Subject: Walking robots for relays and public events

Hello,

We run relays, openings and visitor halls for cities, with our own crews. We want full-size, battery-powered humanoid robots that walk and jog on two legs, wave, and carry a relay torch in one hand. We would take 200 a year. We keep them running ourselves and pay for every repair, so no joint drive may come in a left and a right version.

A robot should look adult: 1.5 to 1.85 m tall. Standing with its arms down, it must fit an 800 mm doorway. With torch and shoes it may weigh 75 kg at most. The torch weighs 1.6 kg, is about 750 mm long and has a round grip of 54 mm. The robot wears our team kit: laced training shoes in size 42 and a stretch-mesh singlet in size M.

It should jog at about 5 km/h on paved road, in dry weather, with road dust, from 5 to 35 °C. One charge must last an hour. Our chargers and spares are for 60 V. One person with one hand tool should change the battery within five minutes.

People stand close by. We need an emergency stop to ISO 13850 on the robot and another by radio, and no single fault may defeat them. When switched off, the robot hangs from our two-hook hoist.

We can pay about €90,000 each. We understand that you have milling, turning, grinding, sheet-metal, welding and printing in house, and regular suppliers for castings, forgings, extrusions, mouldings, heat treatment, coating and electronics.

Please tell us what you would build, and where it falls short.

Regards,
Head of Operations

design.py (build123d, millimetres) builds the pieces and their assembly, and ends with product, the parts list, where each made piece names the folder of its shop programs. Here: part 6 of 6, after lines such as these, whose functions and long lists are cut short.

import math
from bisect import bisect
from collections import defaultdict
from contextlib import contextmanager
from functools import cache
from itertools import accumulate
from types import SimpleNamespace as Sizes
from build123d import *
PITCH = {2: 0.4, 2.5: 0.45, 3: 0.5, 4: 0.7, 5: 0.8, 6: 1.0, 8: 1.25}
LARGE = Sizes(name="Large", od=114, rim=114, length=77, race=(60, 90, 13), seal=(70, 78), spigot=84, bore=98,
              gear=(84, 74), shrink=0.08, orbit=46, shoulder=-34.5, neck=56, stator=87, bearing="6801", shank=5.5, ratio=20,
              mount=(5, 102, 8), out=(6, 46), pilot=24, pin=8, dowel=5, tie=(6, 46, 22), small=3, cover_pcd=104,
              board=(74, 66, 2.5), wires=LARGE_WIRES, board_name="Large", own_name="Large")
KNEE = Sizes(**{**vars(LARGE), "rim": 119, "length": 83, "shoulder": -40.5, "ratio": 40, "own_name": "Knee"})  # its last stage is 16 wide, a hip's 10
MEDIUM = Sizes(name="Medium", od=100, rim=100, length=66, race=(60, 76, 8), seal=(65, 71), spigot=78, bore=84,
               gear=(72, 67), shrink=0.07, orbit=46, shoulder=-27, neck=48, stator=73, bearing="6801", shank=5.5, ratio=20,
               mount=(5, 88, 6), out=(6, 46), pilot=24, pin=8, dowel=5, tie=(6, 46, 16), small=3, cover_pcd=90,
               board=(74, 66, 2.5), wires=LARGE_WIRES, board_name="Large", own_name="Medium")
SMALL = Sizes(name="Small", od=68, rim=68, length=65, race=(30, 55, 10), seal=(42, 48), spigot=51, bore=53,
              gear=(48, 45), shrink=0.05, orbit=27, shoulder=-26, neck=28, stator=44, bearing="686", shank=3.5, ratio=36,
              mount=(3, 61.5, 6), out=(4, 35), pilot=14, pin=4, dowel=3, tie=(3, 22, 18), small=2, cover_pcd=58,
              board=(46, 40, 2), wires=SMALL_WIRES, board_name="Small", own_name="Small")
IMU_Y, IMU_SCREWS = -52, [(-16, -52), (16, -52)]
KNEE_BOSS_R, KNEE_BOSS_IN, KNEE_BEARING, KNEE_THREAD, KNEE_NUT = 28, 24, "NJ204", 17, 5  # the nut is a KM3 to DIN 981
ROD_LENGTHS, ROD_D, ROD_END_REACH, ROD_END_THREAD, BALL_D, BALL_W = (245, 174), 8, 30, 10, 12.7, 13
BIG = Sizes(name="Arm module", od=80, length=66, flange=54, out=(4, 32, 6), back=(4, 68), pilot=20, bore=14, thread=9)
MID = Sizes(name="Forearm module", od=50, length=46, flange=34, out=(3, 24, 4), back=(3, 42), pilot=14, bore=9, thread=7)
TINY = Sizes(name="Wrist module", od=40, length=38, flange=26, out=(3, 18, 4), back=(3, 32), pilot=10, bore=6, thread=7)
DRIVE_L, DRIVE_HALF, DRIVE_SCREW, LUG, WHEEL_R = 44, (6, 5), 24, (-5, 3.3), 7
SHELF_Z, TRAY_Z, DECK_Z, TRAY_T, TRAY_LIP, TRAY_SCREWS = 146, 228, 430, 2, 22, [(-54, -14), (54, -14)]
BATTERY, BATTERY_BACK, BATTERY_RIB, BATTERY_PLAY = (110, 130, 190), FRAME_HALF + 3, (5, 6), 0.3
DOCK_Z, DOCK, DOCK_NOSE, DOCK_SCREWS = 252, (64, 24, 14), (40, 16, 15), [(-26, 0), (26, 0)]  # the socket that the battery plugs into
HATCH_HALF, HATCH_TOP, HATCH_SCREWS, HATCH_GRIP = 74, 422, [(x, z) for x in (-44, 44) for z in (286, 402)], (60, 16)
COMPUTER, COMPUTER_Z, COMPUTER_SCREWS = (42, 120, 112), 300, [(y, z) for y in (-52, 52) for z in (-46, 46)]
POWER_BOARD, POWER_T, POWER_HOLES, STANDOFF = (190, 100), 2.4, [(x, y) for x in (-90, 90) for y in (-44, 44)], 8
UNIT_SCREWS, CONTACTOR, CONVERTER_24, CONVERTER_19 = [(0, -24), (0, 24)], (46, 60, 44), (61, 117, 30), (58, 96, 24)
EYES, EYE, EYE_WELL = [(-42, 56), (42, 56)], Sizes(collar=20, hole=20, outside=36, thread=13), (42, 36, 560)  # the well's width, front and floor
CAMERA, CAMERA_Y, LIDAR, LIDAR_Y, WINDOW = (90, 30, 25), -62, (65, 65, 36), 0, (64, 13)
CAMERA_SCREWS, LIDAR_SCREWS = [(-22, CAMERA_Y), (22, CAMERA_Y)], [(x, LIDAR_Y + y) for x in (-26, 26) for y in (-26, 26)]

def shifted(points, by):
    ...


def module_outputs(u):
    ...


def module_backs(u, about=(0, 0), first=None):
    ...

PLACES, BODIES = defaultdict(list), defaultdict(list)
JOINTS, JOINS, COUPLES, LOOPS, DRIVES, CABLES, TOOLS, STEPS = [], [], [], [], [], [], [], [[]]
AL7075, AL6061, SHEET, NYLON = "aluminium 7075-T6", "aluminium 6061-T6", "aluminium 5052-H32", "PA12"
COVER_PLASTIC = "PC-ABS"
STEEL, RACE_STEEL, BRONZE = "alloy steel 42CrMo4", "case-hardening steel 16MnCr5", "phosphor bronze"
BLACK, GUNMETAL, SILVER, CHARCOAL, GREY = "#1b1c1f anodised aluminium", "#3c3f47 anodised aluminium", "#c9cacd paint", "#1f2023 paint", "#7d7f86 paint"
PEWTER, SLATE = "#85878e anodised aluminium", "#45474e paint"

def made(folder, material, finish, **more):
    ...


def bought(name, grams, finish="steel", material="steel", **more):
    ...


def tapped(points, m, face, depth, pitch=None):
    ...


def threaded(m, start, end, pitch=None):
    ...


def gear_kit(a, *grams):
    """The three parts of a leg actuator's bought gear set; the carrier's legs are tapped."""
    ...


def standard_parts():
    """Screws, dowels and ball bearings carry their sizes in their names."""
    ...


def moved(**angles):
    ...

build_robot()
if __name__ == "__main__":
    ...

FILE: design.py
    pieces = {
        "Pelvis": made("pelvis", AL7075, BLACK),
        "Roll bracket": made("roll_bracket", AL7075, BLACK),
        "Trunnion bracket": made("trunnion_bracket", AL7075, BLACK),
        "Hip cradle": made("hip_cradle", AL7075, BLACK),
        "Yoke bar": made("yoke_bar", AL7075, BLACK),
        "Yoke drive arm": made("yoke_drive_arm", AL7075, BLACK),
        "Yoke idler arm": made("yoke_idler_arm", AL7075, BLACK),
        "Left outer thigh plate": made("left_outer_thigh_plate", AL7075, BLACK),
        "Right outer thigh plate": made("right_outer_thigh_plate", AL7075, BLACK),
        "Left inner thigh plate": made("left_inner_thigh_plate", AL7075, BLACK),
        "Right inner thigh plate": made("right_inner_thigh_plate", AL7075, BLACK),
        "Knee crank": made("knee_crank", STEEL, "blackened steel"),
        "Knee link": made("knee_link", AL7075, BLACK),
        "Shin": made("shin", AL7075, BLACK),
        "Ankle crank": made("ankle_crank", AL7075, BLACK),
        "Toe block": made("toe_block", AL7075, BLACK),
        "Heel block": made("heel_block", AL7075, BLACK),
        "Thigh spacer": made("thigh_spacer", AL6061, BLACK),
        "Foot plate": made("foot_plate", AL6061, BLACK),
        "Thigh front plate": made("thigh_front_plate", SHEET, GUNMETAL),
        "Hip guard": made("hip_guard", SHEET, GUNMETAL),
        "Roll trunnion": made("roll_trunnion", STEEL, "blackened steel"),
        "Shin pin": made("shin_pin", RACE_STEEL, "blackened steel"),
        "Knee shaft": made("knee_shaft", STEEL, "blackened steel"),
        "Long ankle rod": made("long_ankle_rod", STEEL, "blackened steel"),
        "Short ankle rod": made("short_ankle_rod", STEEL, "blackened steel"),
        "Ankle cross": made("ankle_cross", RACE_STEEL, "blackened steel"),
        "Foot shaft": made("foot_shaft", STEEL, "blackened steel"),
        "Crank washer": bought("large washer DIN 9021 8.4x24x2", 6, "blackened steel"),
        "Thrust washer": bought("steel-backed PTFE thrust washer ISO 6525 10x20x1.5", 2.5),
        "Bearing NJ204 inner ring": bought("cylindrical roller bearing NJ 204 E, 20x47x14, C0 22 kN", 30),
        "Bearing NJ204 outer ring": bought("cylindrical roller bearing NJ 204 E, 20x47x14, C0 22 kN", 80),
        "Knee nut": bought("self-locking shaft nut KM3, M17x1, DIN 981", 13, "blackened steel", threads=tapped([(0, 0)], KNEE_THREAD, 0, KNEE_NUT, 1)),
        "Lock nut M6": {"bought": "ISO4035 M6"},
        "Needle bearing HK1010": bought("drawn cup needle bearing HK1010", 4),
        "Knee bush": bought("steel-backed PTFE bush ISO 3547 16x18x12", 5),
        "Ankle pin": bought("hardened and ground dowel pin ISO 8734 10x45", 27),
        "Grommet": bought("split grommet for a 14 mm hole", 0.5, "black rubber", "rubber NBR"),
        "Rod end": bought("rod end bearing M6 female, high misalignment", 15, threads=tapped([(0, 0)], 6, -ROD_END_REACH, ROD_END_THREAD + 3)),
        "Rod end ball": bought("rod end bearing M6 female, high misalignment", 6),
        "Loom saddle": bought("cable saddle for 11 to 12 mm", 2, "black plastic", "PA6"),
        "Loom guide": bought("cable saddle 15 mm", 2, "black plastic", "PA6"),
        "Lead clamp": bought("one-screw cable clamp for 7 mm, M3", 1, "black plastic", "PA6"),
        "Shoe": bought("laced training shoe, size 42", 280, "#26262a rubber", "foam"),
        "Toe last": made("toe_last", NYLON, "black plastic"),
        "Heel last": made("heel_last", NYLON, "black plastic"),
        "Knee housing": made("knee_housing", AL6061, BLACK),
        "Knee cover": made("knee_cover", AL6061, BLACK),
        "Large housing": made("large_housing", AL6061, BLACK),
        "Large front ring": made("large_front_ring", AL6061, BLACK),
        "Large output flange": made("large_output_flange", AL7075, BLACK),
        "Large rotor shaft": made("large_rotor_shaft", AL7075, "aluminium"),
        "Large cover": made("large_cover", AL6061, BLACK),
        "Large roller bearing outer ring": bought("crossed-roller bearing 60x90x13", 160),
        "Large roller bearing inner ring": bought("crossed-roller bearing 60x90x13", 130),
        "Large lip seal": bought("shaft lip seal 70x78x4", 4, "black rubber", "rubber NBR"),
        "Large stator": bought("frameless outer-rotor motor 8718, 60 V 75 A peak, 8 N m peak", 330, "copper"),
        "Large rotor": bought("frameless outer-rotor motor 8718, 60 V 75 A peak, 8 N m peak", 150),
        "Large O-ring": {"bought": "ORING 109x1"},
        "Medium housing": made("medium_housing", AL6061, BLACK),
        "Medium front ring": made("medium_front_ring", AL6061, BLACK),
        "Medium output flange": made("medium_output_flange", AL7075, BLACK),
        "Medium rotor shaft": made("medium_rotor_shaft", AL7075, "aluminium"),
        "Medium cover": made("medium_cover", AL6061, BLACK),
        "Medium roller bearing outer ring": bought("crossed-roller bearing 60x76x8", 55),
        "Medium roller bearing inner ring": bought("crossed-roller bearing 60x76x8", 45),
        "Medium lip seal": bought("shaft lip seal 65x71x4", 3, "black rubber", "rubber NBR"),
        "Medium stator": bought("frameless outer-rotor motor 7314, 60 V 20 A peak, 4 N m peak", 185, "copper"),
        "Medium rotor": bought("frameless outer-rotor motor 7314, 60 V 20 A peak, 4 N m peak", 105),
        "Medium O-ring": {"bought": "ORING 95x1"},
        "Small housing": made("small_housing", AL6061, BLACK),
        "Small front ring": made("small_front_ring", AL6061, BLACK),
        "Small output flange": made("small_output_flange", AL7075, BLACK),
        "Small rotor shaft": made("small_rotor_shaft", AL7075, "aluminium"),
        "Small cover": made("small_cover", AL6061, BLACK),
        "Small roller bearing outer ring": bought("crossed-roller bearing 30x55x10, C0 8 kN", 70),
        "Small roller bearing inner ring": bought("crossed-roller bearing 30x55x10, C0 8 kN", 50),
        "Small lip seal": bought("shaft lip seal 42x48x4", 2, "black rubber", "rubber NBR"),
        "Small stator": bought("frameless outer-rotor motor 4414, 60 V 10 A peak, 1.15 N m peak", 65, "copper"),
        "Small rotor": bought("frameless outer-rotor motor 4414, 60 V 10 A peak, 1.15 N m peak", 48),
        "Small O-ring": {"bought": "ORING 63x1"},
        **dict(gear_kit(LARGE, 245, 235, 18)),
        **dict(gear_kit(KNEE, 315, 345, 5)),
        **dict(gear_kit(MEDIUM, 155, 155, 7)),
        **dict(gear_kit(SMALL, 68, 55, 1.5)),
        "Large driver board": made("large_driver_board", "FR4", "green plastic"),
        "Small driver board": made("small_driver_board", "FR4", "green plastic"),
        "Drive socket": bought("keyed and latching twin panel socket, in and out, each with two power and two bus contacts, 60 V 40 A", 6, "black plastic", "PA6"),
        "Loom plug": bought("twin plug with a screwed hood and two glands, 60 V 40 A", 12, "black plastic", "PA6"),
        "Phase plug": bought("three-pole blind-mating plug for a motor, 100 V 30 A, 75 A peak", 2, "black plastic", "PA6"),
        "Phase socket": bought("three-pole blind-mating socket for a motor, 100 V 30 A, 75 A peak", 2, "black plastic", "PA6"),
        "Gap pad": bought("thermal gap pad 38x10x1, 6 W/mK", 1.2, "grey rubber", "silicone"),
        "Encoder ring": bought("diametrically magnetised ring magnet 18x12x2", 2, "chrome"),
        "Encoder rod": bought("non-magnetic stainless steel pin 2x34", 0.8, "stainless steel", "stainless steel 316"),
        "Encoder magnet": bought("diametrically magnetised ring magnet 6x2x2.5", 0.5, "chrome"),
        "Arm module case": bought("strain-wave joint actuator size 17, 60 V 8 A, 70 N m peak, with brake, two encoders and driver", 680, BLACK, "aluminium", threads=tapped(module_backs(BIG), BIG.back[0], -BIG.length, BIG.thread)),
        "Arm module output": bought("strain-wave joint actuator size 17, 60 V 8 A, 70 N m peak, with brake, two encoders and driver", 220, threads=tapped(module_outputs(BIG), BIG.out[0], 0, -BIG.thread)),
        "Forearm module case": bought("strain-wave joint actuator size 11, 24 V 4 A, 12 N m peak, with two encoders and driver", 200, BLACK, "aluminium", threads=tapped(module_backs(MID), MID.back[0], -MID.length, MID.thread)),
        "Forearm module output": bought("strain-wave joint actuator size 11, 24 V 4 A, 12 N m peak, with two encoders and driver", 60, threads=tapped(module_outputs(MID), MID.out[0], 0, -MID.thread)),
        "Wrist module case": bought("geared joint actuator 40 mm, 24 V 3 A, 12 N m peak, with two encoders and driver", 130, BLACK, "aluminium", threads=tapped(module_backs(TINY), TINY.back[0], -TINY.length, TINY.thread)),
        "Wrist module output": bought("geared joint actuator 40 mm, 24 V 3 A, 12 N m peak, with two encoders and driver", 35, threads=tapped(module_outputs(TINY), TINY.out[0], 0, -TINY.thread)),
        "Shoulder housing": made("shoulder_housing", AL7075, BLACK),
        "Elbow bracket": made("elbow_bracket", AL7075, BLACK),
        "Shoulder stub": made("shoulder_stub", AL6061, BLACK),
        "Shoulder fork": made("shoulder_fork", AL6061, BLACK),
        "Shoulder cheek": made("shoulder_cheek", AL6061, BLACK),
        "Elbow fork": made("elbow_fork", AL6061, BLACK),
        "Elbow cheek": made("elbow_cheek", AL6061, BLACK),
        "Neck stalk": made("neck_stalk", AL6061, BLACK),
        "Neck bracket": made("neck_bracket", AL6061, BLACK),
        "Head drive strut": made("head_drive_strut", AL6061, BLACK),
        "Head idler strut": made("head_idler_strut", AL6061, BLACK),
        "Side plate": made("side_plate", AL6061, BLACK),
        "Top plate": made("top_plate", AL6061, BLACK),
        "Wrist fork": made("wrist_fork", AL6061, "anodised aluminium"),
        "Wrist cheek": made("wrist_cheek", AL6061, "anodised aluminium"),
        "Wrist block": made("wrist_block", AL6061, "anodised aluminium"),
        "Wrist cuff": made("wrist_cuff", SHEET, SILVER),
        "Left hand frame": made("left_hand_frame", AL6061, GUNMETAL),
        "Right hand frame": made("right_hand_frame", AL6061, GUNMETAL),
        "Wrist crank": made("wrist_crank", STEEL, "blackened steel"),
        "Wrist link": made("wrist_link", BRONZE, "bronze"),
        "Wrist bush": made("wrist_bush", BRONZE, "bronze"),
        "Neck pin": made("neck_pin", "stainless steel 303", "stainless steel"),
        "Wrist stud": bought("hardened dowel pin with a tapped end ISO 8735 6x16", 3, threads=tapped([(0, 0)], 4, 0, -8)),
        "Upper arm cover": made("upper_arm_cover", COVER_PLASTIC, SILVER),
        "Forearm cover A": made("forearm_cover_a", COVER_PLASTIC, SILVER),
        "Forearm cover B": made("forearm_cover_b", COVER_PLASTIC, SILVER),
        "Wrist cover": made("wrist_cover", COVER_PLASTIC, SILVER),
        "Left head arch": made("left_head_arch", COVER_PLASTIC, SILVER),
        "Right head arch": made("right_head_arch", COVER_PLASTIC, SILVER),
        "Elbow cover A": made("elbow_cover_a", COVER_PLASTIC, CHARCOAL),
        "Elbow cover B": made("elbow_cover_b", COVER_PLASTIC, CHARCOAL),
        "Shoulder cap": made("shoulder_cap", COVER_PLASTIC, CHARCOAL),
        "Shoulder ring": made("shoulder_ring", AL6061, "anodised aluminium"),
        "Chest shell": made("chest_shell", COVER_PLASTIC, CHARCOAL),
        "Back shell": made("back_shell", COVER_PLASTIC, CHARCOAL),
        "Battery hatch": made("battery_hatch", COVER_PLASTIC, CHARCOAL),
        "Waist shell": made("waist_shell", COVER_PLASTIC, CHARCOAL),
        "Collar": made("collar", NYLON, CHARCOAL),
        "Sensor tray": made("sensor_tray", AL6061, BLACK),
        "Face mask": made("face_mask", COVER_PLASTIC, SLATE),
        "Crown cap": made("crown_cap", COVER_PLASTIC, SLATE),
        "Hub cap": bought("ribbed blanking plug for a 28 mm bore", 2.5, "black plastic", "PP"),
        "Left palm": made("left_palm", COVER_PLASTIC, GREY),
        "Right palm": made("right_palm", COVER_PLASTIC, GREY),
        "Left hand back": made("left_hand_back", COVER_PLASTIC, GREY),
        "Right hand back": made("right_hand_back", COVER_PLASTIC, GREY),
        "Finger": made("finger", AL6061, PEWTER),
        "Middle link": made("middle_link", AL6061, PEWTER),
        "Long fingertip": made("long_fingertip", "TPE", "#63656c rubber"),
        "Short fingertip": made("short_fingertip", "TPE", "#63656c rubber"),
        "Thumb base": made("thumb_base", AL6061, PEWTER),
        "Thumb": made("thumb", AL6061, PEWTER),
        "Palm pad": made("palm_pad", "rubber NBR", "#3a3b40 rubber"),
        "Finger link": made("finger_link", "stainless steel 304", "stainless steel"),
        "Finger drive case": bought("self-locking worm gear motor 12 V 0.8 A with encoder, 0.4 N m peak", 17, "blackened steel", threads=[{"male": False, "d": 2, "pitch": PITCH[2], "from": [-DRIVE_HALF[0], 0, DRIVE_SCREW], "to": [DRIVE_HALF[0], 0, DRIVE_SCREW]}]),
        "Finger drive hub": bought("self-locking worm gear motor 12 V 0.8 A with encoder, 0.4 N m peak", 2),
        "Finger key": bought("square key DIN 6885 B 4x4x16", 2),
        "Link pin": {"bought": "ISO2338 2x10"},
        "Finger pin": bought("hinge pin 2x16, grooved at one end", 0.4),
        "Fingertip pin": bought("grooved pin ISO 8740 6x16", 3.5),
        "Insert M3": {"bought": "INSERT M3x6"},
        "Hand controller": bought("potted six-channel motor controller 24 V 3 A, CAN", 8, "black plastic", "ABS"),
        "Tray": made("tray", SHEET, "aluminium"),
        "Shear panel": made("shear_panel", SHEET, "aluminium"),
        "Battery rail": made("battery_rail", AL6061, "anodised aluminium"),
        "Clinch nut M4": {"bought": "CLINCH M4"},
        "Standoff": bought("hexagon standoff M3 x 8", 1.3, "brass", "brass", threads=tapped([(0, 0)], 3, 0, STANDOFF)),

        "Power board": made("power_board", "FR4", "green plastic"),
        "Battery": bought("lithium-ion battery pack 60 V 6 Ah, 120 A peak, in an aluminium case, with protection circuit, thermistor, 80 A main fuse and fused charging port", 3200, "dark grey plastic", "aluminium",
                          threads=[{"male": False, "d": 4, "pitch": PITCH[4], "from": [x, BATTERY_BACK, z - TRAY_Z], "to": [x, BATTERY_BACK - 10, z - TRAY_Z]} for x, z in HATCH_SCREWS]),
        "Battery socket": bought("blind-mating battery socket, touch-proof, 100 V 120 A, with a second outlet fused at 10 A", 60, "black plastic", "PA6", threads=tapped(DOCK_SCREWS, 4, 0, 10)),
        "Brake chopper": bought("brake chopper for a 60 V bus, on at 70 V, with its resistor of 3.3 ohms, 1500 J a stop", 240, "aluminium", "aluminium", threads=tapped(UNIT_SCREWS, 4, 0, 10)),
        "Contactor": bought("DC contactor 100 V 120 A with precharge and mirror contact, coil 19 V", 220, "aluminium", "aluminium", threads=tapped(UNIT_SCREWS, 4, 0, 10)),
        "Converter 24 V": bought("DC-DC converter 60 V to 24 V, 800 W", 380, "aluminium", "aluminium", threads=tapped(UNIT_SCREWS, 4, 0, 10)),
        "Converter 19 V": bought("DC-DC converter 60 V to 19 V, 200 W, with input fuse", 210, "aluminium", "aluminium", threads=tapped(UNIT_SCREWS, 4, 0, 10)),
        "Modem": bought("5G modem with antennas, 19 V 8 W", 140, "black plastic", "ABS", threads=tapped(UNIT_SCREWS, 4, 0, 10)),
        "Stop receiver": bought("two-channel safety relay with radio stop, outputs delayed by up to 3 s, an undelayed signal contact, monitored reset and contactor feedback, 19 V 2 W", 110, "black plastic", "ABS", threads=tapped(UNIT_SCREWS, 4, 0, 10)),
        "Motion computer": bought("real-time computer with EtherCAT and CAN, 19 V 65 W", 620, "aluminium", "aluminium", threads=tapped(COMPUTER_SCREWS, 4, 0, 10)),
        "Perception computer": bought("edge AI computer, 19 V 40 W", 580, "aluminium", "aluminium", threads=tapped(COMPUTER_SCREWS, 4, 0, 10)),
        "Fan": bought("fan 60 x 15, 19 V 2 W", 40, "black plastic", "PBT-GF30"),
        "Fan duct": made("fan_duct", NYLON, "black plastic"),
        "Inertial unit": bought("inertial measurement unit 5 V 1 W", 70, BLACK, "aluminium", threads=tapped(shifted(IMU_SCREWS, (0, -IMU_Y)), 3, 0, 7.5)),
        "Lifting eye": bought("eye bolt DIN 580 M8", 58, "blackened steel", threads=threaded(8, 0, -EYE.thread)),
        "Stop button": bought("emergency stop button 22 mm, two normally closed contacts, 24 V 3 A", 40, "red plastic", "PA6", threads=threaded(22, 0, -16, 1)),
        "Stop button nut": bought("panel nut M22x1", 4, "black plastic", "PA6", threads=tapped([(0, 0)], 22, 0, 5, 1)),
        "Main switch": bought("latching push switch 16 mm, 24 V 2 A", 12, "stainless steel", threads=threaded(16, 0, -10, 1)),
        "Charging socket": bought("keyed round panel socket 16 mm, touch-proof, 125 V 7 A", 12, "stainless steel", threads=threaded(16, 0, -10, 1)),
        "Panel nut": bought("panel nut M16x1", 2, threads=tapped([(0, 0)], 16, 0, 3, 1)),
        "Depth camera": bought("stereo depth camera 5 V 3 W", 97, BLACK, "aluminium", threads=tapped(shifted(CAMERA_SCREWS, (0, -CAMERA_Y)), 3, 0, 7)),
        "Lidar": bought("360 degree lidar 19 V 7 W", 265, "#16222e plastic", "aluminium", threads=tapped(shifted(LIDAR_SCREWS, (0, -LIDAR_Y)), 3, 0, 7.5)),
        "Singlet": bought("running singlet of open stretch mesh, size M", 150, "white fabric", "fabric"),
        "Torch": bought("relay torch", 1600, "#d2ab7e paint", "aluminium", prop=True),
        **dict(standard_parts()),
    }

    show = [
        {"move": moved(right_hip_pitch=-72, right_knee=70, right_ankle_pitch=-5, right_hip_yaw=0, left_shoulder_pitch=-30, left_elbow=-85), "seconds": 0.8},
        {"move": moved(right_hip_pitch=-30, right_knee=55, right_ankle_pitch=-25, right_hip_roll=-4, right_ankle_roll=4, left_hip_pitch=-8, left_knee=105,
                       left_ankle_pitch=10, left_hip_roll=2, left_ankle_roll=0, left_shoulder_pitch=35), "seconds": 0.8},
        {"move": moved(left_hip_pitch=-78, left_knee=85, left_ankle_pitch=-15, left_hip_yaw=15, right_shoulder_pitch=-95, right_elbow=-38, neck_pitch=-15), "seconds": 0.9},
        {"move": moved(left_hip_pitch=-35, left_knee=62, left_ankle_pitch=-27, left_hip_yaw=0, left_hip_roll=3, left_ankle_roll=-3, left_shoulder_pitch=-70,
                       left_shoulder_roll=60, left_arm_twist=50, left_elbow=-95, left_forearm_twist=-60, left_finger=0, left_thumb_bend=15,
                       neck_yaw=45, neck_pitch=5), "seconds": 1.1},
        {"move": moved(left_arm_twist=85, left_wrist_deviation=-25, left_wrist_flexion=25, right_shoulder_roll=12, right_arm_twist=15,
                       right_forearm_twist=10, right_wrist_flexion=-10, right_wrist_deviation=34), "seconds": 0.6},
        {"move": moved(left_arm_twist=40, left_wrist_deviation=25, left_wrist_flexion=-20, left_finger=60, left_thumb_swing=40, neck_yaw=-35), "seconds": 0.8},
        {"move": {joint["joint"]: 0 for joint in DRIVES}, "seconds": 1.2},
    ]

    product = {
        "name": "Kuavo humanoid robot",
        "yearly": 200,
        "pieces": pieces,
        "bodies": BODIES,
        "joins": JOINS,  # screws and nuts in metal also get thread locker
        "joints": JOINTS,
        "loops": LOOPS,
        "couples": COUPLES,
        "drives": DRIVES,
        "tools": TOOLS,
        "balances": True,
        # Rails:
        #   60 V, 120 A peak: battery with its 80 A fuse - its socket - two contactors in series - the power board's screw terminals, on two single
        #     leads of 16 mm2 (8 mm). The main switch wakes the battery's protection circuit, and the charging socket leads to its fused port.
        #   Every lead from the power board has its own fuse there. On 60 V: each leg's loom 30 A (4 mm2, then 2.5 mm2 in 7 mm), hip roll 20 A
        #     (1.5 mm2 in 6 mm), hip yaw 15 A (1 mm2 in 5 mm), each arm, the brake chopper and the 24 V converter 20 A (1.5 mm2 in 6 mm).
        #   The brake chopper lies behind the contactors, with the drives: from 70 V it burns 1.5 kW, so a stop or a full pack cannot lift the bus further.
        #   24 V, 33 A: its converter, on 4 mm2 (7 mm), feeds each forearm, wrist and hand (13 A, fused at 15 A, 1 mm2 in 4 mm)
        #     and the neck (7 A, fused at 7.5 A, 0.5 mm2 in 3 mm).
        #   19 V, 10 A: its converter, fed from the battery socket's 10 A outlet, feeds both computers (5 A fuses), the fans (0.5 A) and the stop circuit (1.5 A).
        #     The perception computer feeds modem and lidar with 19 V; the computers feed camera and inertial unit with 5 V, 1 A.
        # Stop: the button's two contacts and the radio stop go to the two channels of the safety relay. Each channel feeds one contactor's coil (19 V, 0.3 A),
        #   through its output on the power board, so either cuts every drive. The relay closes again only on the radio's reset key, and only if both
        #   mirror contacts report their contactors open; the motion computer reads them too.
        #   At a stop the relay's undelayed contact tells the motion computer at once, by way of the power board; both outputs drop up to 3 s later.
        # Legs: each of the twelve motors (75, 20 or 10 A peak in its phases) has its driver board in its own back cover, with one encoder under the
        #   rotor's ring magnet and one under the output's magnet. Its flat lead ends in a plug that the cover's socket meets. Power and CAN come in by
        #   one mouth of the twin socket and go on by the other. The drivers keep a leg's chain under 40 A.
        #   Hip roll and hip yaw have a lead each; the 12 mm loom feeds the knee, from which the hip pitch and both ankle actuators are chained.
        #   The ankles' lead crosses the knee in a free loop, between a clamp on the inner thigh plate and one on the shin.
        # Arms: each module holds its driver, two encoders and, at shoulder and elbow, a brake with its output. One chain of 6 mm leads (60 V, 24 V and CAN)
        #   and, past the elbow, of 4 mm leads (24 V and CAN) runs through the hollow shafts to the hand's controller, which has a 1.5 mm lead to each
        #   of six finger drives (0.8 A). The drivers keep an arm under 20 A on 60 V.
        # Head: a 3 mm lead to the yaw module and on to the pitch module; camera and lidar have one each, through the neck to the perception computer.
        # Trunk: leads from the power board to both fans, both computers, the contactors and the safety relay; the inertial unit's goes to the motion computer.
        #   The fans draw air in by the hatch and the pelvis, past battery and computers, and blow it out through the ducts.
        # Each CAN bus ends in 120 ohms on the power board and in its last plug. The other plugs and the ties are not drawn
        "cables": CABLES,
        "order": STEPS[0],
        "show": show,
        # 55 kg with its battery, and the torch of 1.6 kg
        "spec": {"grams": 56600, "volts": 60, "run_hours": 1},
    }
